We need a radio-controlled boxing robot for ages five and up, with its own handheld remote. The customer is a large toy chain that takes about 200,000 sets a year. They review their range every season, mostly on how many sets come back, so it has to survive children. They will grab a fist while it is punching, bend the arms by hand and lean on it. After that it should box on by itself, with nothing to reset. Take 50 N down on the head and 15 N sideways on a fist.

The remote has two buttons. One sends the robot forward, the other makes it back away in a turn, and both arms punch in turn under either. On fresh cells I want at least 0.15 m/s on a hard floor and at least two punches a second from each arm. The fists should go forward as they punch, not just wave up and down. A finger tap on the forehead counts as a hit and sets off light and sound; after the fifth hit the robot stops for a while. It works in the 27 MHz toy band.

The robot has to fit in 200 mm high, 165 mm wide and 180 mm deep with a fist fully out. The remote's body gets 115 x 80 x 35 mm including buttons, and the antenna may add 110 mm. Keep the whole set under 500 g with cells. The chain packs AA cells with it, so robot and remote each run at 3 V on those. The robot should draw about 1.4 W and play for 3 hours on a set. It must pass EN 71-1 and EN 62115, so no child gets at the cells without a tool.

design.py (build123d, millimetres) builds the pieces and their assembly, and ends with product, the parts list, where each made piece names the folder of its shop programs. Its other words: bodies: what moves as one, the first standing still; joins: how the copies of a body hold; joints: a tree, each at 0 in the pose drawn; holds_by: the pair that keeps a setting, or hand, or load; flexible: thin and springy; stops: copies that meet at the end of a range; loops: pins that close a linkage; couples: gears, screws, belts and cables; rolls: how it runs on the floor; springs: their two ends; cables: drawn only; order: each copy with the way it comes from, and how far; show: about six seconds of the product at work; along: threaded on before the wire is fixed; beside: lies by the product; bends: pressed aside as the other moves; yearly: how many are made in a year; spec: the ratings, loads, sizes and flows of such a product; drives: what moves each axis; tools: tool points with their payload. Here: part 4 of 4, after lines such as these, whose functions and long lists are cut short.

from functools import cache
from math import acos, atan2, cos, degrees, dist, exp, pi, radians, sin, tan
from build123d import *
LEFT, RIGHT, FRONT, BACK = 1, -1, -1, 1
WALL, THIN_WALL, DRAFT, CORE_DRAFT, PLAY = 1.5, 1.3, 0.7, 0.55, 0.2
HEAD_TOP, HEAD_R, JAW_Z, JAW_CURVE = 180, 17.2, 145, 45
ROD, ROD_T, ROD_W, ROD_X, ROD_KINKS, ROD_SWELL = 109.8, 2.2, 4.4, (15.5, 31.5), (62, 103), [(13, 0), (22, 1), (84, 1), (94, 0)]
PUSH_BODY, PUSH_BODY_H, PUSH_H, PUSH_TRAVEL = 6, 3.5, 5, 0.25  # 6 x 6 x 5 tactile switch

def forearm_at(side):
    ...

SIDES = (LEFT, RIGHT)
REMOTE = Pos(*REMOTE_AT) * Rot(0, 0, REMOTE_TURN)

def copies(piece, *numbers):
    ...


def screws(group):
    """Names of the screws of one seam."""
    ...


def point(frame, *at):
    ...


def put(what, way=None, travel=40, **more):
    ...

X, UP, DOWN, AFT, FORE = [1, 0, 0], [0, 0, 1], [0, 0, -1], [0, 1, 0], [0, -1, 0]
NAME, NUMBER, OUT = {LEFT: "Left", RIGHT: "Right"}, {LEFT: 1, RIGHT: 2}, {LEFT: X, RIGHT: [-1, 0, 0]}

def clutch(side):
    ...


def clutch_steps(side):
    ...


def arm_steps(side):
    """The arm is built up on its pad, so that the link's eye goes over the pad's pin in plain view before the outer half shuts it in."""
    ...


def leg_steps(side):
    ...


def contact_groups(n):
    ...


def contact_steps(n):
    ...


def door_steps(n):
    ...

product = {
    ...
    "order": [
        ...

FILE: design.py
        {"group": "left wheel", "steps": [put("Wheel-1"), put("Tyre-1", X)]},
        {"group": "right wheel", "steps": [put("Ratchet wheel-1"), put("Tyre-2", OUT[RIGHT])]},
        {"group": "pelvis front", "steps": [put("Pelvis front-1"), put("Speaker-1", AFT)]},
        {"group": "chassis", "steps": [
            put("Gearbox right-1"),
            put("@motor", X, 50),
            put("Motor capacitor-1", OUT[RIGHT]),
            put("First gear-1", path=[[0, 1.2, 0], [40, 0, 0]]),
            put(["Gear pin-1", "Gear pin-2", "Roller pin-1"], X),
            put("Roller-1", X),
            put("@axle", X, 60),
            put("Second gear-1", X),
            put("Crank-2", OUT[RIGHT]),
            put("@crankshaft", X),
            put("Hub screw-2", OUT[RIGHT]),
            put("Gearbox left-1", X, 50),
            put(screws("gearbox"), X),
            put("Crank-1", X),
            put("Hub screw-1", X),
            *(step for s in SIDES for step in (put(f"Rod-{NUMBER[s]}", OUT[s]), put(f"Crank screw-{NUMBER[s]}", OUT[s]))),
            put("@left wheel", X),
            put("Hold-back-1", OUT[RIGHT]),
            put("@right wheel", OUT[RIGHT]),
            put("Ratchet-1", OUT[RIGHT]),
            put("Pelvis back-1", AFT, 70),
            put("@pelvis front", FORE, 60),
            put(screws("pelvis"), AFT, 60)]},
        {"group": "receiver", "steps": [put("Receiver board-1"), put(["Power socket-1", "Socket-1", "Head socket-1"], FORE), put("Power socket-2", AFT)]},
        # The back lies in a fixture, with the shoulder shafts in its half seats. Once the chassis is in, they are slid outward into the rods' eyes, and the chest locks them.
        put("Back-1"),
        put("@receiver", FORE),
        put(screws("receiver"), FORE),
        *(step for s in SIDES for step in clutch_steps(s)),
        put("@chassis", FORE, 70, aside={copy: [-s * (ROD_T + 2 * PLAY), 0, 0] for s in SIDES for copy in clutch(s)}),
        {"group": "head board", "steps": [put("Head board-1"), put("LED-1", FORE), put(["Push switch-1", "Push plunger-1"], FORE)]},
        {"group": "head", "steps": [put("Helmet front-1"), put("Visor-1", AFT), put("Forehead key-1", AFT), put("@head board", AFT), put("Helmet back-1", AFT), put(screws("head"), AFT)]},
        put("@head", FORE),
        put(["Power plug-1", "Plug-1", "Head plug-1"], FORE),
        put("Chest-1", FORE, 50),
        put(screws("torso"), AFT),
        *contact_groups(1),
        {"group": "backpack", "steps": [put("Backpack-1"), *contact_steps(1), put(["Power switch-1", "Power slider-1"], FORE), put("Pack cover-1", FORE)]},
        put("Power plug-2", AFT),
        put("@backpack", AFT),
        put(screws("pack"), AFT),
        *(step for s in SIDES for step in arm_steps(s) + leg_steps(s)),
        *door_steps(1),
        {"group": "sender", "steps": [put("Sender board-1"), put(["Push switch-2", "Push plunger-2"], UP), put(["Push switch-3", "Push plunger-3"], UP)]},
        {"group": "antenna", "steps": [put("Antenna sleeve-1"), put("Antenna collar-1", list(-REMOTE.y_axis.direction)), put("Antenna tip-1", list(REMOTE.y_axis.direction))]},
        {"group": "remote top", "steps": [put("Remote top-1"), put(copies("Bezel", 1, 2), DOWN), put(copies("Button", 1, 2), DOWN)]},
        *contact_groups(2),
        {"group": "remote", "steps": [put("Remote bottom-1"), *contact_steps(2), put("@sender", UP), put(screws("sender"), UP), put("@antenna", UP),
                                      put("@remote top", UP), put(screws("remote"), DOWN), *door_steps(2)]},
        put("@remote", X, 100),
    ],
    "show": [
        {"move": {"forward button": PUSH_TRAVEL}, "seconds": 0.3},
        {"move": {"axle": 1080}, "seconds": 2.2, "steady": True},
        {"move": {"forward button": 0, "forehead key": PUSH_TRAVEL}, "seconds": 0.3},
        {"light": True, "seconds": 0.8},
        {"move": {"forehead key": 0, "turn button": PUSH_TRAVEL}, "seconds": 0.3},
        {"move": {"axle": 0}, "seconds": 2.2, "steady": True},
    ],
    "beside": ["Remote bottom-1"],
    # The loads are a child's hand on the head and across a fist.
    "spec": {"grams": 370, "volts": 3, "watts": 1.4, "run_hours": 3,
             "loads": [{"on": "Helmet back-1", "newtons": 50, "way": DOWN, "at": [0, 1, HEAD_TOP]},
                       {"on": "Left forearm outer-1", "newtons": 15, "way": OUT[RIGHT], "at": point(forearm_at(LEFT), 12, -68, 0)}]},
}
